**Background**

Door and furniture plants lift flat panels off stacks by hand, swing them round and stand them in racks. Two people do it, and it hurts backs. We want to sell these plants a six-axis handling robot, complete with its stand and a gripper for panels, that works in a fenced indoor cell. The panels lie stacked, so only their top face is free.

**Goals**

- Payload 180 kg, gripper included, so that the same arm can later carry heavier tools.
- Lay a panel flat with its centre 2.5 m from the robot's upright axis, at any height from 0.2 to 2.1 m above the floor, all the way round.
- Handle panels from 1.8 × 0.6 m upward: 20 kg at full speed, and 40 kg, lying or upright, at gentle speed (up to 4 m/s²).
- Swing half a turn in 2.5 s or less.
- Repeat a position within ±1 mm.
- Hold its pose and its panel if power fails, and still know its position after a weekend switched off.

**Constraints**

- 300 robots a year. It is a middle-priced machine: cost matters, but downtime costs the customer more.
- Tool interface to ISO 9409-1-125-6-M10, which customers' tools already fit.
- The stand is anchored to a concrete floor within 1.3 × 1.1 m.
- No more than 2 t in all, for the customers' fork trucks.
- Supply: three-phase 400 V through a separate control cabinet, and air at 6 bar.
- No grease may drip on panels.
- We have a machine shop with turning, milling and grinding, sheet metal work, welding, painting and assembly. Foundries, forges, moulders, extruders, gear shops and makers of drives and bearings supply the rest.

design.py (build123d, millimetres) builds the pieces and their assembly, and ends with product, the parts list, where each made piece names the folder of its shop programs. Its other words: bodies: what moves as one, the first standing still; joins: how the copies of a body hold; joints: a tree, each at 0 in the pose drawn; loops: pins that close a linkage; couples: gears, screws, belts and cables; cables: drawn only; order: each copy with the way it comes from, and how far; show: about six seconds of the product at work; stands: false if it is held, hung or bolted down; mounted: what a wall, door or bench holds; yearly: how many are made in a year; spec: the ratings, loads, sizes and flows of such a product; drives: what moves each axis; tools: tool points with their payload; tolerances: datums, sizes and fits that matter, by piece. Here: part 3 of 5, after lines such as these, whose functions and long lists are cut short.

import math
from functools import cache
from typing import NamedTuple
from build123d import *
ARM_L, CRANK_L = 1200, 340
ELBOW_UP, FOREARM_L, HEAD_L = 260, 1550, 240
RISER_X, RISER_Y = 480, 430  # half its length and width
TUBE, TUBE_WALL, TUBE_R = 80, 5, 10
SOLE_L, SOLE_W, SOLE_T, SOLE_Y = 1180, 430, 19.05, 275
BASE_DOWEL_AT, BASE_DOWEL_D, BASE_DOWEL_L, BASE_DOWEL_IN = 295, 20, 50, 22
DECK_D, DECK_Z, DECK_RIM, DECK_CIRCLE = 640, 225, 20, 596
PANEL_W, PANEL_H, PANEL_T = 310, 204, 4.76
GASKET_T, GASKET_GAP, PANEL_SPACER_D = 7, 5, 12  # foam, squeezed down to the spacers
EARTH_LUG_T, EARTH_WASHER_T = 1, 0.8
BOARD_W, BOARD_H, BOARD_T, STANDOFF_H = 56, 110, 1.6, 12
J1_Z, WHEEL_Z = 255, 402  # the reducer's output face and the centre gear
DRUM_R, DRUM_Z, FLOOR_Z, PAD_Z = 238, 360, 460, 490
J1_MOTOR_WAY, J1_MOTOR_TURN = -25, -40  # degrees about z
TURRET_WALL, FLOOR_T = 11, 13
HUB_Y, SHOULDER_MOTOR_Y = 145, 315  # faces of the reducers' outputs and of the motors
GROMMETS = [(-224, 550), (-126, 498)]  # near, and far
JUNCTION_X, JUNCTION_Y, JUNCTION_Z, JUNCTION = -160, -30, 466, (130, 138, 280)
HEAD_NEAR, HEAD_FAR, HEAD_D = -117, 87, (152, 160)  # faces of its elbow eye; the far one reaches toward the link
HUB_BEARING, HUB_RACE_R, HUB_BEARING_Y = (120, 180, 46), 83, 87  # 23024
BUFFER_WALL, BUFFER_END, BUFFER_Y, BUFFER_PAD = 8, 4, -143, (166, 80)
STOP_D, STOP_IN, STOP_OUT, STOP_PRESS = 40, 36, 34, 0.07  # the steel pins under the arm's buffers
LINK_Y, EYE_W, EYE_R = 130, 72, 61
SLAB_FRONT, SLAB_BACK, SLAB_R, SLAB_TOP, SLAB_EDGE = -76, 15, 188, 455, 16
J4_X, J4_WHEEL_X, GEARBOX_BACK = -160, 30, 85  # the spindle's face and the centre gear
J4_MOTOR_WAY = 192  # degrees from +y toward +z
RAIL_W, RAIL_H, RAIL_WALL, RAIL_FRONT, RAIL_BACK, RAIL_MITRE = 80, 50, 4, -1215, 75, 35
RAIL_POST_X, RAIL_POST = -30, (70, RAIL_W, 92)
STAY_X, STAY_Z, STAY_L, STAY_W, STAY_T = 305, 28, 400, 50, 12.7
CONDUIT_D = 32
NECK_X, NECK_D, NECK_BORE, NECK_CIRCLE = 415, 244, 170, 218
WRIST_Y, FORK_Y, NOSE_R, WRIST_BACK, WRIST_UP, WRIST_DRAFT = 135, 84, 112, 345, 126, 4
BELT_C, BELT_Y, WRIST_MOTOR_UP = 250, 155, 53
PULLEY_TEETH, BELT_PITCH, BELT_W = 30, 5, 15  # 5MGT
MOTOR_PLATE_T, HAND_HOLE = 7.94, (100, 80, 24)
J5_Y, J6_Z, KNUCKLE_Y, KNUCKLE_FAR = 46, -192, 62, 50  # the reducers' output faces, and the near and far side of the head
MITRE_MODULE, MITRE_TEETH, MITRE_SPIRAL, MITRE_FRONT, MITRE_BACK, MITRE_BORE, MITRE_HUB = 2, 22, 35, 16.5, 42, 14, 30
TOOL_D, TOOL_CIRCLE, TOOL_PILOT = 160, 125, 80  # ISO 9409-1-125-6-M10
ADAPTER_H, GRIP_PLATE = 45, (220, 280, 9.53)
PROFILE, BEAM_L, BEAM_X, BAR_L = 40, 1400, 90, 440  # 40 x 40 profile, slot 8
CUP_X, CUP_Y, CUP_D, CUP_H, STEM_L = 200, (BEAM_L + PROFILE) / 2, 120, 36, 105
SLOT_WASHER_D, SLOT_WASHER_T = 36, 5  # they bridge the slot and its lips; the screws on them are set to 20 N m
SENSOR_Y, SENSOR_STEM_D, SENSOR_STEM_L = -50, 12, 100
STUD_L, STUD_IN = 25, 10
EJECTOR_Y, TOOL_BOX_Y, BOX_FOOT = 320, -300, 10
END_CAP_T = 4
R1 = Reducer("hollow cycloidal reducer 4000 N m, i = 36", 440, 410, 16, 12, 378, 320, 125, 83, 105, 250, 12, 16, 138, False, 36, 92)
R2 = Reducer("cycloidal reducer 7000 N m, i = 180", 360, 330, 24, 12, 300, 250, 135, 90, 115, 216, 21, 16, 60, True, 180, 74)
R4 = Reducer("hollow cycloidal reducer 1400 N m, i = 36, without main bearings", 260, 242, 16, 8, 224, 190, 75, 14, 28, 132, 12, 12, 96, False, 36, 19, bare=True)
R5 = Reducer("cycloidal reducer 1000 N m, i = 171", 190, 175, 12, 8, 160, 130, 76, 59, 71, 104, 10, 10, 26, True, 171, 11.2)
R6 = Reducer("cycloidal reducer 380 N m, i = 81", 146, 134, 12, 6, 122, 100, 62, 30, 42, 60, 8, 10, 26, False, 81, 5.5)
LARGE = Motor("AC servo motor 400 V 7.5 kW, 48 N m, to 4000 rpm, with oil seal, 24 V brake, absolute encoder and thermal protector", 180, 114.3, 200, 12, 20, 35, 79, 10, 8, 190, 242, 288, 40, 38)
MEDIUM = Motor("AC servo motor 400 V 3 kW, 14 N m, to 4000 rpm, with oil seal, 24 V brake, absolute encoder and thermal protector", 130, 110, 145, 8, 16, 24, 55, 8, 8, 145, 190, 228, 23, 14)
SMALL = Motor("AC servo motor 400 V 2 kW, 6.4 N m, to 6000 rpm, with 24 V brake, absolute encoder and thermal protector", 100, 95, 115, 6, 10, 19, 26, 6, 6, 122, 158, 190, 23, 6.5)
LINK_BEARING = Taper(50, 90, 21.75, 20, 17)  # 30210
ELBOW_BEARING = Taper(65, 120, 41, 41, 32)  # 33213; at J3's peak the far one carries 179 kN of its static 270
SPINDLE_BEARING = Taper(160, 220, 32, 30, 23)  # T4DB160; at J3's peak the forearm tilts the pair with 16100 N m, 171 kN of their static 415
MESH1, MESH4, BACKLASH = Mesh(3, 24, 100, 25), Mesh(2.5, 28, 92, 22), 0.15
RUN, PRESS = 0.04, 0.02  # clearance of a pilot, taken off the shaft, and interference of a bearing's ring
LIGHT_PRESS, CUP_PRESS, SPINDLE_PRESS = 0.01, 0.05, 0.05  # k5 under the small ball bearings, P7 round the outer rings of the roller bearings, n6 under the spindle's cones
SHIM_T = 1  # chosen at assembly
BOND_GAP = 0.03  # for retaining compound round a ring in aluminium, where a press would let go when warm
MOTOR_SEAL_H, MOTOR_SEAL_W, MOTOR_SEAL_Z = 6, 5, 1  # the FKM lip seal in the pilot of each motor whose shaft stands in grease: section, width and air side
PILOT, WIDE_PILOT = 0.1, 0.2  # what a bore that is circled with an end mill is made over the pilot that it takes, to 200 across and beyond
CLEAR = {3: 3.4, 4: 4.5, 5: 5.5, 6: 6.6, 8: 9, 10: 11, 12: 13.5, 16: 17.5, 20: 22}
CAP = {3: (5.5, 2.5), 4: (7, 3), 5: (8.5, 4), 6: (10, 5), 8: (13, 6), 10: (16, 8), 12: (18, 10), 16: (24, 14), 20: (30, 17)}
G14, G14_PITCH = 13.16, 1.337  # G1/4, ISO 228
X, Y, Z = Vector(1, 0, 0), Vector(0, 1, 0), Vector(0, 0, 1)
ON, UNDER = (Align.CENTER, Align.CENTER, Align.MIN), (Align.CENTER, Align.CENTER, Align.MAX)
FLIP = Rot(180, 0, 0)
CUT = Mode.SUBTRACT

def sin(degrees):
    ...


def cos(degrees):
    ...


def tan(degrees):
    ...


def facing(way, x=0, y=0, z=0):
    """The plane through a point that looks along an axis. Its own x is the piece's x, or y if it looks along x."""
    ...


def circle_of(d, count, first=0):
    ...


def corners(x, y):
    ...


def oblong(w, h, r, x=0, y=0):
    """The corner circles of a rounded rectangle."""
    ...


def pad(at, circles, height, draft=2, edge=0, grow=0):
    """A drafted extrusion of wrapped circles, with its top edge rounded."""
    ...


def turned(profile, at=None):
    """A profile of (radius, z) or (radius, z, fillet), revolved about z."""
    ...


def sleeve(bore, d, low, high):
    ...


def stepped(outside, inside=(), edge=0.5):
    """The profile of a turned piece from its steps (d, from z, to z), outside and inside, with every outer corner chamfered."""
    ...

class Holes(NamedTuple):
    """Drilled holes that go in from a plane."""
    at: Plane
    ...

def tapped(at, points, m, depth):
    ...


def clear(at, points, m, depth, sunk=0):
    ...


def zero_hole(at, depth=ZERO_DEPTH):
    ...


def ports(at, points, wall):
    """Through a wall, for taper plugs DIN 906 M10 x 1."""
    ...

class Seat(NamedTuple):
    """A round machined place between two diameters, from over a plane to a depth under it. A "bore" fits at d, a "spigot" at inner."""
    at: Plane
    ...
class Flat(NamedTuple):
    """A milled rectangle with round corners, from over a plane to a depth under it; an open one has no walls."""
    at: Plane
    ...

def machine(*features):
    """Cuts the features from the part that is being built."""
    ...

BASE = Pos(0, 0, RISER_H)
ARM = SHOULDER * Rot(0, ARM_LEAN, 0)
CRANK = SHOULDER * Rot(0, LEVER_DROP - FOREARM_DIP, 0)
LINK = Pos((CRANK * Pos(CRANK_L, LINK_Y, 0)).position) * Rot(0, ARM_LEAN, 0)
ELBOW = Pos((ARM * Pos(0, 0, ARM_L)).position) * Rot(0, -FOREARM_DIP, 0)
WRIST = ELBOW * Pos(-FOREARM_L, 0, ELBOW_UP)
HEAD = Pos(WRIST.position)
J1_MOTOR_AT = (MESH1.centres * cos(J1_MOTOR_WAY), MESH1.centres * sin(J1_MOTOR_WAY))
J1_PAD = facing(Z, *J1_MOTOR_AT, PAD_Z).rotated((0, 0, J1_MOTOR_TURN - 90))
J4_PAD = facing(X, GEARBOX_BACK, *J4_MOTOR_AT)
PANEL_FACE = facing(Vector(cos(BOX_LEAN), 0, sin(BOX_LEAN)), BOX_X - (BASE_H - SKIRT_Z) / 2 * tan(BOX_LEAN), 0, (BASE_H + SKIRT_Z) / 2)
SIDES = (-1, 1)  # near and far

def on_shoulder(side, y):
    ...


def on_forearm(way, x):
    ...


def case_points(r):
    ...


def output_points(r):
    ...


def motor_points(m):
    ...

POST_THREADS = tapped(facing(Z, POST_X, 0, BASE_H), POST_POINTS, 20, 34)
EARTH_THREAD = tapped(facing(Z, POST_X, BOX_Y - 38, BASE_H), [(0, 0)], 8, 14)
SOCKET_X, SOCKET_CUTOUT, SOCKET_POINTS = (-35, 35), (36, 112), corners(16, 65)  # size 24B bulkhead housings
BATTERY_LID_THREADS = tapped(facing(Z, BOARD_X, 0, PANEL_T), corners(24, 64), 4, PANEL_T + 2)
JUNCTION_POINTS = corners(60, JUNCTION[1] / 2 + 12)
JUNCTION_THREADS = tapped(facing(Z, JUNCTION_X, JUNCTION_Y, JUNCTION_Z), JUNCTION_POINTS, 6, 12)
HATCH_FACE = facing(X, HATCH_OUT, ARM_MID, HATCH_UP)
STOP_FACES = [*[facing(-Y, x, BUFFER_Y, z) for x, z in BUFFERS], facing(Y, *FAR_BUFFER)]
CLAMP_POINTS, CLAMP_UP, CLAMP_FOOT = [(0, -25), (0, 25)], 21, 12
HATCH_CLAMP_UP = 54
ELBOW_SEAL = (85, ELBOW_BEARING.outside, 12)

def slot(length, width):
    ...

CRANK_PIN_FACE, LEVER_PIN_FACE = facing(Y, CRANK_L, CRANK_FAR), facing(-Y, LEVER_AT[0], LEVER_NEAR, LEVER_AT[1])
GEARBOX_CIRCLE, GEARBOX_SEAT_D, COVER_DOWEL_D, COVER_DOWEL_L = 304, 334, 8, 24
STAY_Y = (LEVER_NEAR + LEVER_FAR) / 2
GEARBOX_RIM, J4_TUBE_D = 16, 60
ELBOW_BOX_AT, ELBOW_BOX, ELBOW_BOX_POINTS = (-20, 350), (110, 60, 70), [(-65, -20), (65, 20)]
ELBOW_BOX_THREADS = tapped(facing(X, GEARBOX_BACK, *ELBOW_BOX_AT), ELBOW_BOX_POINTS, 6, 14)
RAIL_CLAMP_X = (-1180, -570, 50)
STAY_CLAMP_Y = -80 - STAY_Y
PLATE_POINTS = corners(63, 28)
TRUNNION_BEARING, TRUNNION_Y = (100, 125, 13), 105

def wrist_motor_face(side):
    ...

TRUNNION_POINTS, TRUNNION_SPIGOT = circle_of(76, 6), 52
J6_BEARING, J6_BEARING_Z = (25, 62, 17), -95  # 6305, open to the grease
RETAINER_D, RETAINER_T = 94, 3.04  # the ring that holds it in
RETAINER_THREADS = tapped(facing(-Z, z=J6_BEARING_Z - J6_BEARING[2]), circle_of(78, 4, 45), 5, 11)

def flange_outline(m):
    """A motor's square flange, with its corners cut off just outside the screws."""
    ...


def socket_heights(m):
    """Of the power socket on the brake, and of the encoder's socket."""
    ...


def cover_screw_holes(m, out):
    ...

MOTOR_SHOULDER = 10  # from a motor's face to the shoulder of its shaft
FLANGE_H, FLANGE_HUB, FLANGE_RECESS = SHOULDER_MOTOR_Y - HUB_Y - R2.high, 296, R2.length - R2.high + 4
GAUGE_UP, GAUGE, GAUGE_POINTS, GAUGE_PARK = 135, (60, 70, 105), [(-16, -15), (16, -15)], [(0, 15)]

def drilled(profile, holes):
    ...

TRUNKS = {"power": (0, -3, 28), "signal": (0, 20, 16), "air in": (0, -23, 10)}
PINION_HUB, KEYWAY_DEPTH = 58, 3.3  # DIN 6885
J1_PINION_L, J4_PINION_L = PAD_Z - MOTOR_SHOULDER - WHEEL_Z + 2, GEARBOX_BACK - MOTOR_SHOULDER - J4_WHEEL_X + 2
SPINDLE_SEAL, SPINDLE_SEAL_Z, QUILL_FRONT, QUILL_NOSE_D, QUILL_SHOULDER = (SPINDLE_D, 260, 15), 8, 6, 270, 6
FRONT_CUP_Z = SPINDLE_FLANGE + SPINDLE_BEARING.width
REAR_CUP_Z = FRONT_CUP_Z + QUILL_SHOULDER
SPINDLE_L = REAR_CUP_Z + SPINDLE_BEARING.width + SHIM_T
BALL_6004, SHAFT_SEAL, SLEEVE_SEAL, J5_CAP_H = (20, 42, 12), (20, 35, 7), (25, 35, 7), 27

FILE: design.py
PULLEY_Y, TRUNNION_END, SPIGOT_Y = BELT_Y - 10, TRUNNION_Y + 19, KNUCKLE_Y - 8
SHAFT_END = WRIST_Y + SMALL.shaft_l
# An end screw clamps each mitre gear on a shim, which sets its backlash and contact
MITRE_SEAT, MITRE_NOSE, MITRE_WASHER_T = MITRE_BACK + SHIM_T, MITRE_FRONT + 1.5, 3
MITRE_KEY, MITRE_KEY_L, MITRE_KEY_Z, MITRE_KEY_SEAT = 5, 14, 34, 3  # DIN 6885
MITRE_KEYSEAT = Flat(facing(X, MITRE_BORE / 2, 0, MITRE_KEY_Z), MITRE_KEY, MITRE_KEY_L, MITRE_KEY_SEAT, r=2.4)
J5_CAP_PROFILE = stepped([(R5.flange, 0, 12), (158, 12, J5_CAP_H)], [(R5.body, 0, 6), (BALL_6004[1] + BOND_GAP, 6, 20), (SHAFT_SEAL[1], 20, J5_CAP_H)])
J5_CAP_HOLES = [clear(facing(-Z), case_points(R5), R5.bolt, 12)]
J5_PORTS = ports(facing(Z, z=J5_CAP_H), circle_of(132, 2, 90), J5_CAP_H - 6)  # grease inlet and drain
# The J6 pulley's screw clamps spacer, inner ring, sleeve and inner ring against the shaft's collar. Each bearing takes the thrust one way; the sleeve is ground to suit the end play, and is hard for the seal's lip.
BEVEL_END_PLAY = 0.05
FLOAT_Z = TRUNNION_END - BALL_6004[2] - BEVEL_END_PLAY
TRUNNION_PROFILE = stepped([(TRUNNION_SPIGOT - RUN, SPIGOT_Y, KNUCKLE_Y), (TRUNNION_BEARING[0] + PRESS, KNUCKLE_Y, TRUNNION_END - 6), (106, TRUNNION_END - 6, TRUNNION_END)],
                           [(BALL_6004[1] - PRESS, SPIGOT_Y, SPIGOT_Y + 12), (SLEEVE_SEAL[1], SPIGOT_Y + 12, FLOAT_Z), (BALL_6004[1] - LIGHT_PRESS, FLOAT_Z, TRUNNION_END)])
TRUNNION_HOLES = [clear(facing(Z, z=TRUNNION_END), TRUNNION_POINTS, 8, TRUNNION_END - KNUCKLE_Y)]
BEVEL_SHAFT_PROFILE = stepped([(MITRE_BORE - 0.02, MITRE_NOSE, MITRE_SEAT), (25, MITRE_SEAT, SPIGOT_Y), (BALL_6004[0] + LIGHT_PRESS, SPIGOT_Y, PULLEY_Y - 1), (SMALL.shaft - 0.02, PULLEY_Y - 1, SHAFT_END)], edge=0.3)
BEVEL_SHAFT_HOLES = [tapped(facing(Z, z=SHAFT_END), [(0, 0)], 6, 14), tapped(facing(-Z, z=MITRE_NOSE), [(0, 0)], 5, 9)]
KEY_L, KEY_Z, KEY_SEAT = 14, PULLEY_Y + 8, 3.5
KEYSEAT = Flat(facing(X, SMALL.shaft / 2, 0, KEY_Z), SMALL.key, KEY_L, KEY_SEAT, r=2.9)
PULLEY_SPACER_PROFILE = stepped([(26, TRUNNION_END, PULLEY_Y)], [(20.2, TRUNNION_END, PULLEY_Y)], 0.3)
SLEEVE_BORE, SLEEVE_ENDS = 20.1, (SPIGOT_Y + BALL_6004[2], TRUNNION_END - BALL_6004[2])
BEARING_SLEEVE_PROFILE = stepped([(SLEEVE_SEAL[0], *SLEEVE_ENDS)], [(SLEEVE_BORE, *SLEEVE_ENDS)], 0.3)
# On the J6 input the gear's screw also clamps this spacer and the 6305, which holds the shaft both ways
J6_NECK_D = 22
J6_SHIM_Z = -J6_BEARING_Z - SHIM_T
GEAR_SPACER_PROFILE = stepped([(MITRE_HUB, MITRE_BACK, J6_SHIM_Z)], [(J6_NECK_D + 0.1, MITRE_BACK, J6_SHIM_Z)], 0.3)
MOTOR_PLATE = (146, 100)
MOTOR_PLATE_HOLES = [tapped(facing(Z, z=MOTOR_PLATE_T), motor_points(SMALL), SMALL.bolt, MOTOR_PLATE_T + 3)]


def make_j5_input_cap():
    return drilled(J5_CAP_PROFILE, [*J5_CAP_HOLES, J5_PORTS])


def make_trunnion():
    return drilled(TRUNNION_PROFILE, TRUNNION_HOLES)


def make_bevel_shaft():
    return drilled(BEVEL_SHAFT_PROFILE, [KEYSEAT, MITRE_KEYSEAT, *BEVEL_SHAFT_HOLES])


def make_pulley_spacer():
    return turned(PULLEY_SPACER_PROFILE)


def make_bearing_sleeve():
    return turned(BEARING_SLEEVE_PROFILE)


def make_gear_spacer():
    return turned(GEAR_SPACER_PROFILE)


def make_bearing_retainer():
    with BuildPart() as ring:
        with BuildSketch():
            Circle(RETAINER_D / 2)
            Circle(J6_BEARING[1] / 2 - 4, mode=CUT)
            with Locations(RETAINER_THREADS.points):
                Circle(CLEAR[5] / 2, mode=CUT)
        extrude(amount=RETAINER_T)
    return ring.part


def make_motor_plate():
    with BuildPart() as plate:
        with BuildSketch():
            RectangleRounded(*MOTOR_PLATE, 12)
            Circle(SMALL.pilot / 2 + 0.2, mode=CUT)
            with Locations(PLATE_POINTS):
                SlotCenterToCenter(4, CLEAR[6], mode=CUT)  # the plate slides to tighten the belt
        extrude(amount=MOTOR_PLATE_T)
        machine(*MOTOR_PLATE_HOLES)
    return plate.part


# ---------------------------------------------------------------- tool flange and gripper
TOOL_H = HEAD_L + J6_Z
TOOL_POINTS, DOWEL_POINT = circle_of(TOOL_CIRCLE, 6, 30), [(TOOL_CIRCLE / 2, 0)]
TOOL_PROFILE = stepped([(TOOL_D, 0, 30), (140, 30, TOOL_H + 4)], [(TOOL_PILOT, 0, 8), (30, 8, TOOL_H), (R6.carrier, TOOL_H, TOOL_H + 4)])
TOOL_ZERO = zero_hole(facing(-X, -70, 0, 39))
TOOL_HOLES = [clear(facing(-Z, z=8), output_points(R6), R6.out_bolt, TOOL_H - 8, 21), tapped(facing(-Z), TOOL_POINTS, 10, 20), Holes(facing(-Z), DOWEL_POINT, 10, 13, reamed=True)]
ADAPTER_PROFILE = stepped([(150, -ADAPTER_H, 0), (TOOL_PILOT - PILOT, 0, 6)], [(40, -ADAPTER_H, 6)])
ADAPTER_HOLES = [clear(facing(Z), TOOL_POINTS, 10, ADAPTER_H), Holes(facing(Z), DOWEL_POINT, 10, 13, reamed=True)]
BEAM_TOP = -ADAPTER_H - GRIP_PLATE[2]
GRIP_POINTS = corners(BEAM_X, GRIP_PLATE[1] / 2 - 25)
SLOT = [(4.1, 0), (4.1, 4.3), (10, 4.3), (10, 6.5), (4.3, 12.2)]  # half a slot 8: from its middle, and depth
PROFILE_SIDE = [(2 - PROFILE / 2, 0), *[(-u, v) for u, v in SLOT], *SLOT[::-1], (PROFILE / 2 - 2, 0)]
PROFILE_OUTLINE = [(u * cos(a) - (v - PROFILE / 2) * sin(a), u * sin(a) + (v - PROFILE / 2) * cos(a)) for a in range(0, 360, 90) for u, v in PROFILE_SIDE]
PROFILE_CORE = 6.8
BAR_HOLES = [clear(facing(way).offset(PROFILE / 2), [(0, side * z) for side in SIDES], 8, PROFILE) for way, z in ((X, CUP_X), (Y, BEAM_X))]
BEAM_HOLES = [tapped(facing(Z * end, z=end * BEAM_L / 2), [(0, 0)], 8, 18) for end in SIDES]  # the bars are screwed to the ends of the beams
STEM_D, STEM_PORT = 18, 76
STEM_SEAT = Seat(facing(X, STEM_D / 2 - 2.5, 0, -STEM_PORT), 16, over=3)  # a flat for the fitting's sealing ring

STEM_HOLES = [tapped(facing(Z), [(0, 0)], 8, 18), Holes(facing(-Z, z=-STEM_L), [(0, 0)], 11.8, 18, G14, 13, pitch=G14_PITCH),
              Holes(facing(-Z, z=-STEM_L), [(0, 0)], 5, STEM_L - STEM_PORT + 3), Holes(STEM_SEAT.at, [(0, 0)], 5, 11, 6, 8.5)]
SENSOR_STEM_HOLES = [tapped(facing(Z), [(0, 0)], 8, 14), tapped(facing(-Z, z=-SENSOR_STEM_L), [(0, 0)], 8, 14)]


def make_sensor_stem():
    with BuildPart() as stem:
        Cylinder(SENSOR_STEM_D / 2, SENSOR_STEM_L, align=UNDER)
        machine(*SENSOR_STEM_HOLES)
    return stem.part


def make_tool_flange():
    return drilled(TOOL_PROFILE, [*TOOL_HOLES, TOOL_ZERO])


def make_gripper_adapter():
    return drilled(ADAPTER_PROFILE, ADAPTER_HOLES)


def make_gripper_plate():
    with BuildPart() as plate:
        with BuildSketch():
            RectangleRounded(*GRIP_PLATE[:2], 10)
            with Locations(TOOL_POINTS):
                Circle(CLEAR[10] / 2, mode=CUT)
            with Locations(GRIP_POINTS):
                Circle(CLEAR[8] / 2, mode=CUT)
        extrude(amount=GRIP_PLATE[2])
    return plate.part


def slotted_profile(length, holes):
    with BuildPart() as bar:
        with BuildSketch():
            Polygon(*PROFILE_OUTLINE, align=None)
            Circle(PROFILE_CORE / 2, mode=CUT)
        extrude(amount=length / 2, both=True)
        machine(*holes)
    return bar.part


def make_gripper_beam():
    return slotted_profile(BEAM_L, BEAM_HOLES)


def make_gripper_bar():
    return slotted_profile(BAR_L, BAR_HOLES)


def make_cup_stem():
    with BuildPart() as stem:
        Cylinder(STEM_D / 2, STEM_L, align=UNDER)
        machine(STEM_SEAT, *STEM_HOLES)
    return stem.part


# ---------------------------------------------------------------- bought: reducers
# Teeth, cranks and rollers are left out; the discs go round with the carrier and the main bearings with the case
DISC_GAP = 3
PILOT_BEARING, PILOT_Z, PILOT_FLOAT = (10, 26, 8), 10, 1  # in the carriers of J5 and J6: the input shaft's second bearing, in which it floats
INPUT_NOSE = [(PILOT_BEARING[0] - RUN, PILOT_Z, PILOT_Z + PILOT_BEARING[2] + PILOT_FLOAT), (14, PILOT_Z + PILOT_BEARING[2] + PILOT_FLOAT, 22)]


def reducer_layout(r):
    """Outside diameter and width of the main bearings, and where each begins."""
    width = round(0.16 * r.length)
    return r.carrier + round(0.6 * (r.body - r.carrier)), width, 8 + width / 2, r.length - 3 - width


def disc_heights(r):
    _, width, first, second = reducer_layout(r)
    return first + width, (first + width + second + DISC_GAP) / 2


def carrier_holes(r):
    if r.through:
        return clear(facing(Z, z=r.length), output_points(r), r.out_bolt, r.length, r.out_bolt + 1)
    return tapped(facing(-Z), output_points(r), r.out_bolt, round(1.9 * r.out_bolt))


def pillars(r):
    """Where the carrier's two plates are joined through the discs, and the radius there."""
    return (circle_of(76, 6), 7.5) if r is R6 else (output_points(r), 0.75 * r.out_bolt + 2)


def reducer_case(r):
    seat, width, first, second = reducer_layout(r)
    outside = [(r.body - RUN, 6, r.low), (r.flange, r.low, r.high), (r.body - RUN, r.high, r.length - 2)]
    pins = (seat + r.carrier) / 2 + 1
    inside = [(pins, 6, r.length - 2)] if r.bare else [(seat, 6, first + width), (pins, first + width, second), (seat, second, r.length - 2)]
    return drilled(stepped(outside, inside), [clear(facing(Z, z=r.high), case_points(r), r.bolt, r.high - r.low)])


def reducer_carrier(r):
    _, width, first, second = reducer_layout(r)
    points, pillar_r = pillars(r)
    with BuildPart() as carrier:
        for low, high in ((0, first + width), (second, r.length)):
            add(turned(stepped([(r.carrier - RUN, low, high)], [(r.bore, low, high)])))
        if r not in (R1, R4):
            Cylinder(r.bore / 2 + 2, 8, align=ON)
        if r in (R5, R6):
            add(sleeve(r.bore - 4, r.bore + 4, 0, PILOT_Z))
        with Locations([(x, y, 10) for x, y in points]):
            Cylinder(pillar_r, r.length - 20, align=ON)
        machine(carrier_holes(r))
    return carrier.part


def reducer_disc(r):
    seat, width, first, second = reducer_layout(r)
    points, pillar_r = pillars(r)
    with BuildPart() as disc:
        with BuildSketch():
            Circle((seat + r.carrier) / 4)
            Circle(r.bore / 2 + 1, mode=CUT)
            with Locations(points):
                Circle(pillar_r + 1.5, mode=CUT)
        extrude(amount=(second - first - width - DISC_GAP) / 2)
    return disc.part


def sealed_bearing(bore, d, width):
    """Both rings and the balls as one piece."""
    r, h = bore / 2, (d - bore) / 2
    side = [(0, 0), (0.3, 0), (0.3, 0.2), (0.7, 0.2), (0.7, 0), (1, 0)]
    return turned([(r + u * h, v * width) for u, v in side] + [(r + u * h, (1 - v) * width) for u, v in side[::-1]])


def lip_seal(bore, d, width):
    """DIN 3760 A; the air side is on z = 0."""
    r, h = bore / 2, (d - bore) / 2
    return turned([(r + u * h, v * width) for u, v in ((0.2, 0), (1, 0), (1, 1), (0.75, 1), (0.72, 0.3), (0.35, 0.3), (0.35, 0.95), (0.2, 0.95), (0, 0.72), (0.2, 0.3))])


def reducer_bearing(r):
    seat, width, *_ = reducer_layout(r)
    return sealed_bearing(r.carrier + RUN, seat, width)


def reducer_seal(r):
    seat, width, *_ = reducer_layout(r)
    return lip_seal(r.carrier - 1, seat, width / 2)


def sun_threads(r, top):
    return tapped(facing(Z, z=top), circle_of(r.bore + 16, 6), 8, 14)


def sun_sleeve(r, top):
    """The input of a hollow reducer, with its thrust collar and the flange for the centre gear."""
    low, high = disc_heights(r)[1] - DISC_GAP + 0.05, disc_heights(r)[1] - 0.05
    outside = [(r.bore - 0.1, 10, low), (r.bore + 12, low, high), (r.bore - 0.1, high, top - 14), (r.bore + 36, top - 14, top), (r.bore - 10 - RUN, top, top + 10)]
    return drilled(stepped(outside, [(r.bore - 28, 10, top + 10)]), [sun_threads(r, top)])


def key_on(x, z, length, width, height):
    return pad(facing(X, x, 0, z), slot(length, width), height, 0)


J1_SUN, J4_SUN = WHEEL_Z - J1_Z, J4_WHEEL_X - J4_X - SPINDLE_L
INPUT_FROM, INPUT_TO = 60, SHOULDER_MOTOR_Y - HUB_Y - MOTOR_SHOULDER
PULLEY_BORE_L = 17
J5_END = PULLEY_Y + PULLEY_BORE_L - J5_Y  # the pulley's floor is clamped on the end of the shaft
J5_END_THREAD = tapped(facing(Z, z=J5_END), [(0, 0)], 6, 14)
J6_END_THREAD = tapped(facing(Z, z=-MITRE_NOSE - J6_Z), [(0, 0)], 5, 9)


def make_j1_reducer_input():
    return sun_sleeve(R1, J1_SUN)


def make_j4_reducer_input():
    return sun_sleeve(R4, J4_SUN)


def make_shoulder_reducer_input():
    floor = INPUT_TO + MOTOR_SHOULDER - LARGE.shaft_l - 1
    with BuildPart() as gear:
        add(turned(stepped([(R2.bore - 0.2, INPUT_FROM, INPUT_TO)], [(CLEAR[8], INPUT_FROM, floor), (LARGE.shaft, floor, INPUT_TO)])))
        with Locations((0, 0, floor)):
            Box(LARGE.shaft / 2 + KEYWAY_DEPTH, LARGE.key, LARGE.shaft_l, align=(Align.MIN, Align.CENTER, Align.MIN), mode=CUT)
    return gear.part


def make_j5_reducer_input():
    step = PULLEY_Y - 1 - J5_Y
    steps = [*INPUT_NOSE, (R5.bore - 0.2, 22, R5.high + 8), (BALL_6004[0] + LIGHT_PRESS, R5.high + 8, step), (SMALL.shaft - 0.02, step, J5_END)]
    return drilled(stepped(steps, edge=0.2), [J5_END_THREAD, KEYSEAT._replace(at=facing(X, SMALL.shaft / 2, 0, KEY_Z - J5_Y))])


def make_j6_reducer_input():
    seat, neck = J6_BEARING_Z - J6_Z, -MITRE_BACK - 1 - J6_Z
    steps = [*INPUT_NOSE, (R6.bore - 0.2, 22, R6.length + 3), (32, R6.length + 3, seat - J6_BEARING[2]), (J6_BEARING[0] + LIGHT_PRESS, seat - J6_BEARING[2], seat - 1),
             (J6_NECK_D, seat - 1, neck), (MITRE_BORE - 0.02, neck, -MITRE_NOSE - J6_Z)]
    return drilled(stepped(steps), [J6_END_THREAD, MITRE_KEYSEAT._replace(at=facing(X, MITRE_BORE / 2, 0, -MITRE_KEY_Z - J6_Z))])


def make_j1_reducer_case():
    return reducer_case(R1)


def make_j1_reducer_carrier():
    return reducer_carrier(R1)


def make_j1_reducer_disc():
    return reducer_disc(R1)


def make_j1_reducer_bearing():
    return reducer_bearing(R1)


def make_j1_reducer_seal():
    return reducer_seal(R1)


def make_shoulder_reducer_case():
    return reducer_case(R2)


def make_shoulder_reducer_carrier():
    return reducer_carrier(R2)


def make_shoulder_reducer_disc():
    return reducer_disc(R2)


def make_shoulder_reducer_bearing():
    return reducer_bearing(R2)


def make_shoulder_reducer_seal():
    return reducer_seal(R2)


def make_j4_reducer_case():
    return reducer_case(R4)


def make_j4_reducer_carrier():
    return reducer_carrier(R4)


def make_j4_reducer_disc():
    return reducer_disc(R4)


def make_j5_reducer_case():
    return reducer_case(R5)


def make_j5_reducer_carrier():
    return reducer_carrier(R5)


def make_j5_reducer_disc():
    return reducer_disc(R5)


def make_j5_reducer_bearing():
    return reducer_bearing(R5)


def make_j5_reducer_seal():
    return reducer_seal(R5)


def make_j5_reducer_pilot():
    return sealed_bearing(*PILOT_BEARING)


def make_j6_reducer_case():
    return reducer_case(R6)


def make_j6_reducer_carrier():
    return reducer_carrier(R6)


def make_j6_reducer_disc():
    return reducer_disc(R6)


def make_j6_reducer_bearing():
    return reducer_bearing(R6)


def make_j6_reducer_seal():
    return reducer_seal(R6)


def make_j6_reducer_pilot():
    return sealed_bearing(*PILOT_BEARING)


# ---------------------------------------------------------------- bought: servo motors
def motor_sizes(m):
    """Diameters of journal, bearing, rotor and stator."""
    return m.shaft + 6, 2 * m.shaft + 10, round(0.45 * m.square), round(0.8 * m.square)


def frame_threads(m):
    return [tapped(at, points, 5, 10) for at, points in cover_screw_holes(m, 0) if m is not SMALL]


def shaft_thread(m):
    return tapped(facing(-Z, z=-m.shaft_l), [(0, 0)], m.end_bolt, 3 * m.end_bolt - 2)


def motor_frame(m):
    journal, bearing, _, stator = motor_sizes(m)
    with BuildPart() as frame:
        add(pad(Plane.XY, flange_outline(m), m.flange, 0))
        add(turned(stepped([(m.pilot - RUN, -4, 1)])))
        with BuildSketch():
            RegularPolygon(0.46 * m.square, 8, major_radius=False, rotation=22.5)
        extrude(amount=m.stator)
        room = [(journal + 1, -5, 2), (bearing, 2, 22), (stator, 22, m.stator - 22), (bearing, m.stator - 22, m.stator - 2), (journal + 1, m.stator - 2, m.stator + 1)]
        add(turned([(0, -5), *[(d / 2, z) for d, *ends in room for z in ends], (0, m.stator + 1)]), mode=CUT)
        if m is not SMALL:
            add(sleeve(m.pilot + 4, m.pilot + 11, -1, 1.9), mode=CUT)  # for an O-ring of 2.5
            add(sleeve(journal, journal + 2 * MOTOR_SEAL_H, -5, MOTOR_SEAL_Z), mode=CUT)
        machine(clear(facing(Z, z=m.flange), motor_points(m), m.bolt, m.flange), *frame_threads(m))
    return frame.part


def motor_stator(m):
    *_, rotor, stator = motor_sizes(m)
    return sleeve(rotor + 1.5, stator, 26, m.stator - 26)


def motor_bearing(m):
    journal, bearing, *_ = motor_sizes(m)
    return sealed_bearing(journal + 0.06, bearing, 16)


def motor_seal(m):
    """It keeps the gear case's grease from the winding and the brake."""
    journal, *_ = motor_sizes(m)
    return lip_seal(journal, journal + 2 * MOTOR_SEAL_H, MOTOR_SEAL_W)


def motor_rotor(m):
    journal, _, rotor, _ = motor_sizes(m)
    brake, encoder = socket_heights(m)
    steps = [(m.shaft - 0.02, -m.shaft_l, -MOTOR_SHOULDER), (journal, -MOTOR_SHOULDER, 18.05), (journal + 6, 18.05, 32), (rotor, 32, m.stator - 32),
             (journal + 6, m.stator - 32, m.stator - 18.05), (journal, m.stator - 18.05, brake - 3), (m.square - 58, brake - 3, brake + 3),  # brake disc
             (12, brake + 3, encoder - 1), (36, encoder - 1, encoder + 1)]  # code disc
    with BuildPart() as shaft:
        add(drilled(stepped(steps), [shaft_thread(m)]))
        add(key_on(m.shaft / 2 - KEY_SEAT, -(m.shaft_l + MOTOR_SHOULDER) / 2, m.shaft_l - MOTOR_SHOULDER - 2, m.key, 6))
    return shaft.part


def with_socket(m, profile, z, thread):
    with BuildPart() as part:
        add(turned(profile))
        with Locations(facing(-Y, 0, 4 - m.square / 2, z)):
            Cylinder(thread / 2, 22, align=UNDER)
    return part.part


def motor_brake(m):
    r, bore, mid = m.square / 2 - 20, motor_sizes(m)[0] / 2 + 1, socket_heights(m)[0]
    return with_socket(m, [(bore, m.stator), (r, m.stator), (r, m.brake), (bore, m.brake), (bore, mid + 3.1), (r - 8, mid + 3.1), (r - 8, mid - 3.1), (bore, mid - 3.1)], mid, m.plug)


def motor_encoder(m):
    r = m.square / 2 - 23
    return with_socket(m, [(r - 4, m.brake), (r, m.brake), (r, m.encoder, 4), (0, m.encoder), (0, m.encoder - 8), (r - 4, m.encoder - 8)], socket_heights(m)[1], 17)


def make_large_motor_frame():
    return motor_frame(LARGE)


def make_large_motor_stator():
    return motor_stator(LARGE)


def make_large_motor_rotor():
    return motor_rotor(LARGE)


def make_large_motor_bearing():
    return motor_bearing(LARGE)


def make_large_motor_seal():
    return motor_seal(LARGE)


def make_large_motor_brake():
    return motor_brake(LARGE)


def make_large_motor_encoder():
    return motor_encoder(LARGE)


def make_j4_motor_frame():
    return motor_frame(MEDIUM)


def make_j4_motor_stator():
    return motor_stator(MEDIUM)


def make_j4_motor_rotor():
    return motor_rotor(MEDIUM)


def make_j4_motor_bearing():
    return motor_bearing(MEDIUM)


def make_j4_motor_seal():
    return motor_seal(MEDIUM)


def make_j4_motor_brake():
    return motor_brake(MEDIUM)


def make_j4_motor_encoder():
    return motor_encoder(MEDIUM)


def make_wrist_motor_frame():
    return motor_frame(SMALL)


def make_wrist_motor_stator():
    return motor_stator(SMALL)


def make_wrist_motor_rotor():
    return motor_rotor(SMALL)


def make_wrist_motor_bearing():
    return motor_bearing(SMALL)


def make_wrist_motor_brake():
    return motor_brake(SMALL)


def make_wrist_motor_encoder():
    return motor_encoder(SMALL)


# ---------------------------------------------------------------- bought: bearings, seals, belts and gears
def taper_cup(t):
    r = t.outside / 2
    return turned([(r - 7.5, 0), (r, 0, 1.5), (r, t.cup), (r - 2.5, t.cup)])


def taper_cone(t):
    """The inner ring with its rollers; its back is at z = width."""
    r, low = t.outside / 2 - 0.04, t.width - t.cone
    return turned([(t.bore / 2, low), (r - 7.5 + 5 * low / t.cup, low), (r - 2.5, t.cup), (t.bore / 2 + 10, t.width - 2), (t.bore / 2 + 10, t.width), (t.bore / 2, t.width, 1.5)])


def inner_ring(bore, d, width):
    return turned(stepped([(bore + 0.32 * (d - bore), 0, width)], [(bore, 0, width)], 0.4))


def outer_ring(bore, d, width):
    """With the balls and shields."""
    r, lip = (bore + 0.32 * (d - bore)) / 2 + 0.03, d / 2 - 0.16 * (d - bore)
    return turned([(lip, 0), (d / 2, 0, 0.6), (d / 2, width, 0.6), (lip, width), (lip, width - 0.3), (r, width - 0.3), (r, 0.3), (lip, 0.3)])


def o_ring(m):
    with BuildPart() as ring:
        Torus(round(m.pilot + 5) / 2 + 1.25, 1.25)
    return ring.part


def make_link_bearing_cup():
    return taper_cup(LINK_BEARING)


def make_link_bearing_cone():
    return taper_cone(LINK_BEARING)


def make_elbow_bearing_cup():
    return taper_cup(ELBOW_BEARING)


def make_elbow_bearing_cone():
    return taper_cone(ELBOW_BEARING)


def make_spindle_bearing_cup():
    return taper_cup(SPINDLE_BEARING)


def make_spindle_bearing_cone():
    return taper_cone(SPINDLE_BEARING)


def spherical_ring(race, mode):
    with BuildPart() as ring:
        add(turned(stepped([(HUB_BEARING[1], 0, HUB_BEARING[2])], [(HUB_BEARING[0], 0, HUB_BEARING[2])], 1)))
        with Locations((0, 0, HUB_BEARING[2] / 2)):
            Sphere(race, mode=mode)
    return ring.part


def make_hub_bearing_inner():
    """With its rollers."""
    return spherical_ring(HUB_RACE_R - RUN, Mode.INTERSECT)


def make_hub_bearing_outer():
    return spherical_ring(HUB_RACE_R, CUT)


def make_shaft_bearing_inner():
    return inner_ring(*BALL_6004)


def make_shaft_bearing_outer():
    return outer_ring(*BALL_6004)


def make_j6_bearing_inner():
    return inner_ring(*J6_BEARING)


def make_j6_bearing_outer():
    return outer_ring(*J6_BEARING)


def make_trunnion_bearing_inner():
    return inner_ring(*TRUNNION_BEARING)


def make_trunnion_bearing_outer():
    return outer_ring(*TRUNNION_BEARING)


def make_large_seal():
    return lip_seal(100, 120, 12)


def make_elbow_seal():
    return lip_seal(*ELBOW_SEAL)


def make_spindle_seal():
    return lip_seal(*SPINDLE_SEAL)


def make_link_seal():
    return lip_seal(70, 90, 10)


def make_j4_tube_seal():
    return lip_seal(J4_TUBE_D, 80, 8)


def make_large_motor_ring():
    return o_ring(LARGE)


def make_j4_motor_ring():
    return o_ring(MEDIUM)


def make_pinion_washer():
    return sleeve(CLEAR[8], 45, 0, 4)


def make_mitre_washer():
    return sleeve(CLEAR[5], 20, 0, MITRE_WASHER_T)


def make_slot_washer():
    return sleeve(8.4, SLOT_WASHER_D, 0, SLOT_WASHER_T)


def make_tool_dowel():
    return turned(stepped([(10, 0, 24)], edge=1))


def make_cover_dowel():
    return turned(stepped([(COVER_DOWEL_D, 0, COVER_DOWEL_L)], edge=0.8))


def make_base_dowel():
    return turned(stepped([(BASE_DOWEL_D, 0, BASE_DOWEL_L)], edge=2))


def make_earth_washer():
    return sleeve(8.4, 15, 0, EARTH_WASHER_T)


def make_shim():
    return sleeve(MITRE_BORE + 0.1, 20, 0, SHIM_T)


def make_j6_shim():
    return sleeve(J6_NECK_D + 0.1, MITRE_HUB, 0, SHIM_T)


def make_spindle_shim():
    return sleeve(SPINDLE_BEARING.bore + 0.2, R4.carrier, 0, SHIM_T)


def make_shaft_seal():
    return lip_seal(*SHAFT_SEAL)


def make_sleeve_seal():
    return lip_seal(*SLEEVE_SEAL)


def make_panel_spacer():
    return sleeve(6.4, PANEL_SPACER_D, 0, GASKET_GAP)


def make_large_power_plug():
    return cable_plug(LARGE.plug)


def make_power_plug():
    return cable_plug(SMALL.plug)


def make_signal_plug():
    return cable_plug(17)


PULLEY_R = PULLEY_TEETH * BELT_PITCH / (2 * math.pi)


def toothed_pulley(rim):
    with BuildPart() as pulley:
        with BuildSketch(Plane.XY.offset(1.5)):
            Circle(PULLEY_R - 0.57)
            with PolarLocations(PULLEY_R - 1.2, PULLEY_TEETH):
                Circle(1.55, mode=CUT)
        extrude(amount=BELT_W + 2)
        with Locations((0, 0, 0), (0, 0, BELT_W + 3.5)):
            Cylinder(PULLEY_R + rim, 1.5, align=ON)
        Cylinder(SMALL.shaft / 2, PULLEY_BORE_L, align=ON, mode=CUT)
        Box(SMALL.shaft / 2 + 2.8, SMALL.key, PULLEY_BORE_L, align=(Align.MIN, Align.CENTER, Align.MIN), mode=CUT)
        Cylinder(CLEAR[6] / 2, 20, align=ON, mode=CUT)
    return pulley.part


def make_motor_pulley():
    return toothed_pulley(2)


def make_plain_pulley():
    """It has no flanges, so that the belt slides on."""
    return toothed_pulley(-4)


def make_timing_belt():
    with BuildPart() as belt:  # its teeth are left out
        with BuildSketch(), Locations((BELT_C / 2, 0)):
            SlotCenterToCenter(BELT_C, 2 * (PULLEY_R + 1.2))
            SlotCenterToCenter(BELT_C, 2 * (PULLEY_R - 0.55), mode=CUT)
        extrude(amount=BELT_W / 2, both=True)
    return belt.part


def mitre_gear(hand):
    """Spiral bevel teeth; the pitch cone's tip is the origin and the hub lies toward +z."""
    r, quarter = MITRE_MODULE * MITRE_TEETH / 2, math.pi * MITRE_MODULE / 4
    flank = [(-1.45, 1.15), (-0.5, 1.08), (0, 0.93), (0.5, 0.68), (0.95, 0.38)]  # height over the pitch cone in modules, half thickness in quarter pitches
    heel = [Vector(r + h * MITRE_MODULE * cos(45), side * w * quarter, r - h * MITRE_MODULE * sin(45)) for side in SIDES for h, w in flank[::side]]
    twist = lambda size: hand * math.degrees(tan(MITRE_SPIRAL) / sin(45) * math.log(size))
    tooth = Solid.make_loft([Rot(0, 0, twist(size)) * Wire.make_polygon([p * size for p in heel]) for size in (0.99, 0.9, 0.81, 0.72)])
    root = 1.25 * MITRE_MODULE * cos(45)
    with BuildPart() as gear:
        add(turned([(MITRE_BORE / 2, MITRE_FRONT), (MITRE_FRONT * (r - root) / (r + root), MITRE_FRONT), (r - root, r + root), (MITRE_HUB / 2, 29), (MITRE_HUB / 2, MITRE_BACK), (MITRE_BORE / 2, MITRE_BACK)]))
        with PolarLocations(0, MITRE_TEETH):
            add(tooth)
        Box(MITRE_BORE / 2 + 2.3, MITRE_KEY, MITRE_BACK, align=(Align.MIN, Align.CENTER, Align.MIN), mode=CUT)
    return gear.part


def make_mitre_gear():
    return mitre_gear(-1)


def make_j6_mitre_gear():
    return mitre_gear(1)


def make_mitre_key():
    with BuildPart() as key:
        add(key_on(MITRE_BORE / 2 - MITRE_KEY_SEAT, MITRE_KEY_Z, MITRE_KEY_L, MITRE_KEY, MITRE_KEY))
    return key.part


def make_shaft_key():
    with BuildPart() as key:
        add(key_on(SMALL.shaft / 2 - KEY_SEAT, KEY_Z, KEY_L, SMALL.key, SMALL.key))
    return key.part


# ---------------------------------------------------------------- bought: fasteners and fittings
def hexagon(af, low, high):
    with BuildPart() as part:
        with BuildSketch(Plane.XY.offset(low)):
            RegularPolygon(af / 2, 6, major_radius=False)
        extrude(amount=high - low)
    return part.part


def socket_head(profile, key, depth):
    top = profile[-1][1]
    with BuildPart() as screw:
        add(turned(profile))
        add(hexagon(key, top - depth, top), mode=CUT)
    return screw.part


@cache
def make_screw(name):
    standard, m, length = SCREWS[name]
    shank = [(0, -length), (m / 2 - 0.5, -length), (m / 2, 0.5 - length), (m / 2, 0)]
    if standard == "ISO7380":
        return socket_head([*shank, (0.875 * m, 0), (0.875 * m, 0.1 * m), (0.7 * m, 0.35 * m), (0.42 * m, 0.55 * m), (0, 0.55 * m)], round(0.62 * m), 0.35 * m)
    head, key = CAP[m]
    return socket_head([*shank, (head / 2, 0), (head / 2, 0.9 * m), (0.44 * head, m), (0, m)], key, 0.55 * m)


def make_floor_anchor():
    with BuildPart() as anchor:  # what stands above the concrete: stud, washer and nut as one
        Cylinder(10, SOLE_T + 45, align=ON)
        add([sleeve(10, 37, SOLE_T, SOLE_T + 3), hexagon(30, SOLE_T + 3, SOLE_T + 21)])
    return anchor.part


def make_grease_plug():
    return socket_head([(0, -12), (6, -12), (6, 0), (8.5, 0), (8.5, 3), (0, 3)], 6, 7)


def make_taper_plug():
    return socket_head([(0, -8), (4.5, -8), (5, -7.5), (5, 0), (0, 0)], 5, 4)  # its taper is left out


def make_buffer():
    """A rubber cap for the end of a stop pin."""
    r = STOP_D / 2
    return turned([(0, STOP_OUT), (r - 0.4, STOP_OUT), (r - 0.4, 0), (r + BUFFER_WALL, 0), (r + BUFFER_WALL, STOP_OUT + BUFFER_END, 8), (0, STOP_OUT + BUFFER_END)])


def make_cheek_grommet():
    return turned([(18, -TURRET_WALL - 4), (22.3, -TURRET_WALL - 4), (22.3, 0), (27, 0), (27, 14, 4), (18, 14, 2)])


PLUG_L = 42


def cable_plug(thread):
    """A keyed circular plug; its socket ends on z = 0."""
    r = thread / 2
    return turned([(0, 0), (r, 0), (r, -10), (r + 2, -10), (r + 2, 24), (r - 1, 30), (r - 1, PLUG_L), (0, PLUG_L)])


SOCKET_CLAMP = 45  # how far the cable clamp stands behind the panel


def make_base_socket():
    with BuildPart() as housing:
        add([pad(Plane.XY, oblong(43, 140, 4), 4, 0), pad(Plane.XY, oblong(42, 120, 4), 27, 0), pad(facing(-Z), oblong(34, 110, 3), 20, 0)])
        Cylinder(16.5, SOCKET_CLAMP, align=UNDER)
        machine(clear(facing(Z, z=4), SOCKET_POINTS, 4, 4))
    return housing.part


HOOD_GLAND = Plane((0, -48, 72), X, (0, -cos(15), sin(15)))


def make_base_hood():
    with BuildPart() as hood:
        with BuildSketch(Plane.YZ) as side:
            Polygon((-60, 27), (60, 27), (60, 90), (-45, 112), (-60, 60), align=None)
            fillet(side.vertices().sort_by(Axis.Y)[-2:], 22)
        extrude(amount=21.5, both=True)
        add(turned([(0, 0), (19, 0), (19, 28), (15, 40), (0, 40)], HOOD_GLAND))
    return hood.part


def make_air_inlet():
    with BuildPart() as union:
        add([sleeve(8, 20, -22, 20), hexagon(24, 0, 6)])
        Cylinder(4, 50, mode=CUT)
    return union.part


def make_air_inlet_nut():
    with BuildPart() as nut:
        add(hexagon(24, 0, 3))
        Cylinder(10, 10, mode=CUT)
    return nut.part


def make_earth_lug():
    with BuildPart() as lug:  # the wire leaves along y
        with BuildSketch():
            Circle(7.5)
            Rectangle(4.8, 16, align=(Align.CENTER, Align.MIN))
            Circle(4.2, mode=CUT)
        extrude(amount=EARTH_LUG_T)
        with Locations(facing(Y, 0, 13.7, 3.4)):
            Cylinder(3.35, 13.5, align=ON)
    return lug.part


def make_standoff():
    with BuildPart() as standoff:
        add(hexagon(5.5, 0, STANDOFF_H))
        Cylinder(1.5, STANDOFF_H, align=ON, mode=CUT)
    return standoff.part


def footed_box(size, points, m, foot, glands=None, at=Plane.XY):
    """A closed box on a foot that has screw holes. Its glands are given in the frame of the link on which it stands at a plane."""
    w, h, height = size
    with BuildPart() as box:
        add(pad(Plane.XY, oblong(w, h, 8), height, 0, 4))
        add(pad(Plane.XY, oblong(max(w - 2, 2 * max(x for x, _ in points) + 18), max(h - 2, 2 * max(y for _, y in points) + 18), 8), foot, 0))
        for plane, d in (glands or {}).values():
            add(at.location.inverse() * turned([(d / 2, -2), (d / 2 + 4, -2), (d / 2 + 4, 12, 3), (d / 2, 12)], plane))
        machine(clear(facing(Z, z=foot), points, m, foot))
    return box.part


EJECTOR, EJECTOR_POINTS = (150, 330, 62), corners(BEAM_X, 130)
TOOL_BOX, TOOL_BOX_POINTS = (150, 90, 36), [(-BEAM_X, 0), (BEAM_X, 0)]
OUTLET_L = 70
BOX_FRONT, BOX_REAR = JUNCTION_X - JUNCTION[0] / 2, JUNCTION_X + JUNCTION[0] / 2
ELBOW_BOX_REAR, ELBOW_BOX_NEAR = GEARBOX_BACK + ELBOW_BOX[2], ELBOW_BOX_AT[0] - ELBOW_BOX[0] / 2
# Where each cable enters its box, and its diameter; a motor has a power lead (0) and an encoder lead (1)
TRUNK_GLAND_Z = 718
TURRET_GLANDS = {
    **{key: (facing(X, BOX_REAR, y, TRUNK_GLAND_Z), d) for (key, (*_, d)), y in zip(TRUNKS.items(), (-40, -6, -72))},
    "harness": (facing(-X, BOX_FRONT, -55, 570), CONDUIT_D), "air out": (facing(-X, BOX_FRONT, -23, 570), 10),
    (1, 0): (facing(X, BOX_REAR, 17, 698), 18), (1, 1): (facing(X, BOX_REAR, 20, 730), 8),
    **{(axis, lead): (facing(Y * side, x + aside, JUNCTION_Y + side * JUNCTION[1] / 2, z), d)
       for axis, side, x, (_, z) in zip((2, 3), SIDES, (BOX_FRONT + 34, BOX_REAR - 32), GROMMETS) for lead, (d, aside) in enumerate(((18, 9), (8, -14)))}}
ELBOW_GLANDS = {
    "harness": (facing(X, ELBOW_BOX_REAR, -44, 350), CONDUIT_D), "tool": (facing(-Y, 101, ELBOW_BOX_NEAR, 345), 8),
    (4, 0): (facing(-Y, 136, ELBOW_BOX_NEAR, 358), 12), (4, 1): (facing(-Y, 114, ELBOW_BOX_NEAR, 360), 8),
    (5, 0): (facing(X, ELBOW_BOX_REAR, 16, 338), 12), (5, 1): (facing(X, ELBOW_BOX_REAR, -8, 338), 8),
    (6, 0): (facing(X, ELBOW_BOX_REAR, -8, 362), 12), (6, 1): (facing(X, ELBOW_BOX_REAR, 16, 362), 8)}


def make_turret_junction_box():
    return footed_box(JUNCTION, JUNCTION_POINTS, 6, 6, TURRET_GLANDS, JUNCTION_THREADS.at)


def make_elbow_junction_box():
    return footed_box(ELBOW_BOX, ELBOW_BOX_POINTS, 6, 6, ELBOW_GLANDS, ELBOW_BOX_THREADS.at)


def make_vacuum_ejector():
    return footed_box(EJECTOR, EJECTOR_POINTS, 8, BOX_FOOT)


def make_tool_junction_box():
    return footed_box(TOOL_BOX, TOOL_BOX_POINTS, 8, BOX_FOOT)


def make_conduit_outlet():
    return turned([(0, -18), (8, -18), (8, 0), (24, 0), (24, 50), (20, 56), (20, OUTLET_L), (0, OUTLET_L)])


def conduit_clamp(up):
    with BuildPart() as clamp:  # its hinged lid is drawn shut and in one with it
        with BuildSketch(Plane.YZ):
            Rectangle(60, CLAMP_FOOT, align=(Align.CENTER, Align.MIN))
            Rectangle(26, up, align=(Align.CENTER, Align.MIN))
            with Locations((0, up)):
                Circle(CLAMP_UP - 0.5)
                Circle(CONDUIT_D / 2, mode=CUT)
        extrude(amount=14, both=True)
        machine(clear(facing(Z, z=CLAMP_FOOT), CLAMP_POINTS, 4, CLAMP_FOOT))
    return clamp.part


def make_conduit_clamp():
    return conduit_clamp(CLAMP_UP)


def make_harness_clamp():
    return conduit_clamp(HATCH_CLAMP_UP)


def make_slot_nut():
    with BuildPart() as nut:  # the profile's face is z = 0
        with BuildSketch(Plane.XZ):
            half = [(3.9, -1), (3.9, -4.3), (7, -4.3), (7, -8), (4.5, -11)]
            Polygon(*half, *[(-u, v) for u, v in half[::-1]], align=None)
        extrude(amount=11, both=True)
        Cylinder(4, 30, mode=CUT)
    return nut.part


def make_beam_cap():
    with BuildPart() as cap:
        add(pad(Plane.XY, oblong(PROFILE, PROFILE, 4), END_CAP_T, 0, 1))
        add(turned(stepped([(PROFILE_CORE + 0.08, -10, 1)])))
    return cap.part


def make_suction_plate():
    return turned([(3, 9.5), (G14 / 2, 9.5), (G14 / 2, 0), (16, 0), (18, -6), (CUP_D / 2 - 10, -10), (CUP_D / 2 - 4, 10 - CUP_H), (3, 10 - CUP_H)])


def make_suction_lip():
    return turned([(CUP_D / 2 - 16, 10 - CUP_H), (CUP_D / 2 - 4, 10 - CUP_H), (CUP_D / 2, -CUP_H), (CUP_D / 2 - 3, -CUP_H)])


def make_panel_sensor():
    return turned([(0, 10), (4, 10), (4, 0), (14, 0, 4), (14, -20, 8), (0, -20)])


def make_sensor_stud():
    return turned(stepped([(8, 0, STUD_L)]))


FITTING_L = 18


def make_stem_fitting():
    return turned([(1.5, -4.5), (3, -4.5), (3, 0), (6, 0), (6, FITTING_L), (3, FITTING_L), (3, 4), (1.5, 4)])

# In and on the aluminium castings only the M10 are set to their class, 85 N m; J5's case screws are set to 30 N m, the other M8 to 20, M6 to 12 and M5 to 5
SCREWS = {name: ("ISO4762", *size) for name, size in {
    "Foot screw": (20, 55), "Deck screw": (16, 45), "Post screw": (20, 70), "Panel screw": (6, 20), "Socket screw": (4, 8), "Board screw": (3, 8), "Earth screw": (8, 12), "Lid screw": (4, 10),
    "J1 output screw": (16, 55), "J1 case screw": (12, 40), "J1 tube screw": (6, 16), "Gear screw": (8, 35), "Pinion screw": (8, 25), "Box screw": (6, 16),
    "Large motor screw": (12, 35), "Shoulder output screw": (16, 140), "Shoulder case screw": (12, 70), "Input screw": (8, 45), "Gauge screw": (8, 60),
    "Pin screw": (10, 35), "Pin flange screw": (10, 20), "Elbow screw": (12, 45), "J4 case screw": (8, 30), "Gear cover screw": (8, 30), "J4 motor screw": (8, 30),
    "Rail screw": (12, 120), "Stay screw": (8, 25), "Clamp screw": (4, 16), "Forearm screw": (10, 40), "Neck screw": (10, 50), "Wrist cover screw": (5, 30), "Wrist motor screw": (6, 16),
    "J5 output screw": (10, 100), "J5 case screw": (8, 45), "Trunnion screw": (8, 80), "J6 case screw": (6, 25), "J6 output screw": (10, 35), "Tool screw": (10, 70),
    "Beam screw": (8, 20), "Bar screw": (8, 60), "Stem screw": (8, 65), "Journal screw": (12, 35), "Quill screw": (10, 40), "Spindle screw": (12, 100), "Mitre screw": (5, 12), "Retainer screw": (5, 12)}.items()}
SCREWS |= {name: ("ISO7380", *size) for name, size in {"Cover screw": (5, 12), "Hatch screw": (6, 12), "J4 tube screw": (5, 12), "Plate screw": (6, 20), "Pulley screw": (6, 16), "Blanking screw": (10, 12)}.items()}


# ---------------------------------------------------------------- places of the copies
def placed(piece, places):
    return [at * piece for at in places]


def along(places, *heights):
    return [at * Pos(0, 0, z) for at in places for z in heights]


def spread(places, points, z):
    return [at * Pos(x, y, z) for at in places for x, y in points]


def lying(at, z, x=0):
    return at * Pos(x, 0, z) * Rot(0, 90, 0)


def socket(at, m, which):
    return at * facing(-Y, 0, 4 - m.square / 2, socket_heights(m)[which]).location


# The foot of each leg, looking along a long side and then along a short one
LEG_FEET = ([Pos(x, y, SOLE_T) * Rot(0, 0, 180 * (x > 0)) for x, y in corners(RISER_X - TUBE, RISER_Y - TUBE / 2)]
            + [Pos(x, y, SOLE_T) * Rot(0, 0, 90 + 180 * (y > 0)) for x, y in corners(RISER_X - TUBE / 2, RISER_Y - TUBE)])
POST = BASE * POST_THREADS.at.location
PANEL = BASE * PANEL_FACE.offset(GASKET_GAP).location
EARTH = BASE * EARTH_THREAD.at.location
SOCKETS = [PANEL * Pos(x, 0, PANEL_T) for x in SOCKET_X]
BATTERY_LID_AT = PANEL * BATTERY_LID_THREADS.at.location
BOARD = BATTERY_LID_AT * Pos(0, 0, -STANDOFF_H) * FLIP
JUNCTION_AT = BASE * JUNCTION_THREADS.at.location

# Each centre gear points a tooth at its pinion, and the pinion a gap back
J1_REDUCER, J1_TUBE = BASE * Pos(0, 0, J1_Z), BASE * Pos(0, 0, DECK_Z)
J1_SUN_AT = J1_REDUCER * Rot(0, 0, J1_MOTOR_WAY)
J1_ROTOR = BASE * Pos(*J1_MOTOR_AT, PAD_Z) * Rot(0, 0, J1_MOTOR_WAY + 180 / MESH1.pinion)
J1_PINION = J1_ROTOR * Pos(0, 0, -MOTOR_SHOULDER - J1_PINION_L)
HUBS = [BASE * on_shoulder(side, HUB_Y).location * Rot(0, 0, 90 + 90 * side) for side in SIDES]
OUTPUTS = [at * facing(Y * side, y=side * HUB_Y).location for at, side in zip((ARM, CRANK), SIDES)]
FLANGES = along(HUBS, R2.high)
GAUGES = spread(FLANGES, [(0, GAUGE_UP)], FLANGE_H)
LARGE_MOTORS = [BASE * J1_PAD.location, *along(FLANGES, FLANGE_H)]
STOPS = [ARM * at.location for at in STOP_FACES]
JOURNAL = ARM * facing(Y).location
PINS = [CRANK * CRANK_PIN_FACE.location, ELBOW * LEVER_PIN_FACE.location]
LINK_MOUTHS = [LINK * facing(Y * side, 0, side * EYE_W / 2, z).location for z in (0, ARM_L) for side in SIDES]
ELBOW_MOUTHS = [ELBOW * facing(Y * side, y=y).location for side, y in zip(SIDES, (HEAD_NEAR, HEAD_FAR))]
ELBOW_AXLE = ELBOW * facing(Y).location
SPINDLE, J4_MOTOR = ELBOW * on_forearm(1, J4_X).location, ELBOW * J4_PAD.location * Rot(0, 0, 180)
J4_REDUCER = SPINDLE * Pos(0, 0, SPINDLE_L)
SPINDLE_BEARINGS = [SPINDLE * Pos(0, 0, FRONT_CUP_Z) * FLIP, SPINDLE * Pos(0, 0, REAR_CUP_Z)]
J4_SUN_AT = J4_REDUCER * Rot(0, 0, J4_MOTOR_WAY)
J4_ROTOR = ELBOW * J4_PAD.location * Rot(0, 0, J4_MOTOR_WAY + 180 / MESH4.pinion)
J4_PINION = J4_ROTOR * Pos(0, 0, -MOTOR_SHOULDER - J4_PINION_L)
RAIL_TOP = SLAB_TOP + RAIL_POST[2] + RAIL_H
CLAMPS = [*[ELBOW * Pos(x, 0, RAIL_TOP) for x in RAIL_CLAMP_X], ELBOW * Pos(STAY_X, STAY_Y + STAY_CLAMP_Y, STAY_Z + STAY_T), ARM * HATCH_FACE.location * FLIP * Rot(0, 0, -90)]
ROOT, NOSE = ELBOW * on_forearm(-1, J4_X).location, WRIST * facing(X, NECK_X).location
NEAR_AXLE, FAR_AXLE = (WRIST * facing(Y * side).location for side in SIDES)
LIDS = along([FAR_AXLE, NEAR_AXLE], WRIST_Y)
PLATES = [WRIST * wrist_motor_face(side).location for side in (1, -1)]  # J5, then J6
WRIST_MOTORS = [at * FLIP * Rot(0, 0, 90) for at in PLATES]
MOTORS = [*[(at, LARGE) for at in LARGE_MOTORS], (J4_MOTOR, MEDIUM), *[(at, SMALL) for at in WRIST_MOTORS]]
J5_REDUCER, J5_OUTPUT, J6_REDUCER = FAR_AXLE * Pos(0, 0, J5_Y), HEAD * facing(Y, y=J5_Y).location, HEAD * Pos(0, 0, J6_Z)
TRUNNION = HEAD * facing(-Y).location
BEVELS = [TRUNNION * Rot(0, 0, 180 / MITRE_TEETH), HEAD * FLIP]
SHAFT_BEARINGS = [J5_REDUCER * Pos(0, 0, R5.high + 8), *along([TRUNNION], SPIGOT_Y, TRUNNION_END - BALL_6004[2])]
PULLEYS = along([at * FLIP for at in WRIST_MOTORS], MOTOR_SHOULDER) + along([FAR_AXLE, BEVELS[0]], PULLEY_Y)
BELT_SLOPE = math.degrees(math.asin(WRIST_MOTOR_UP / BELT_C))
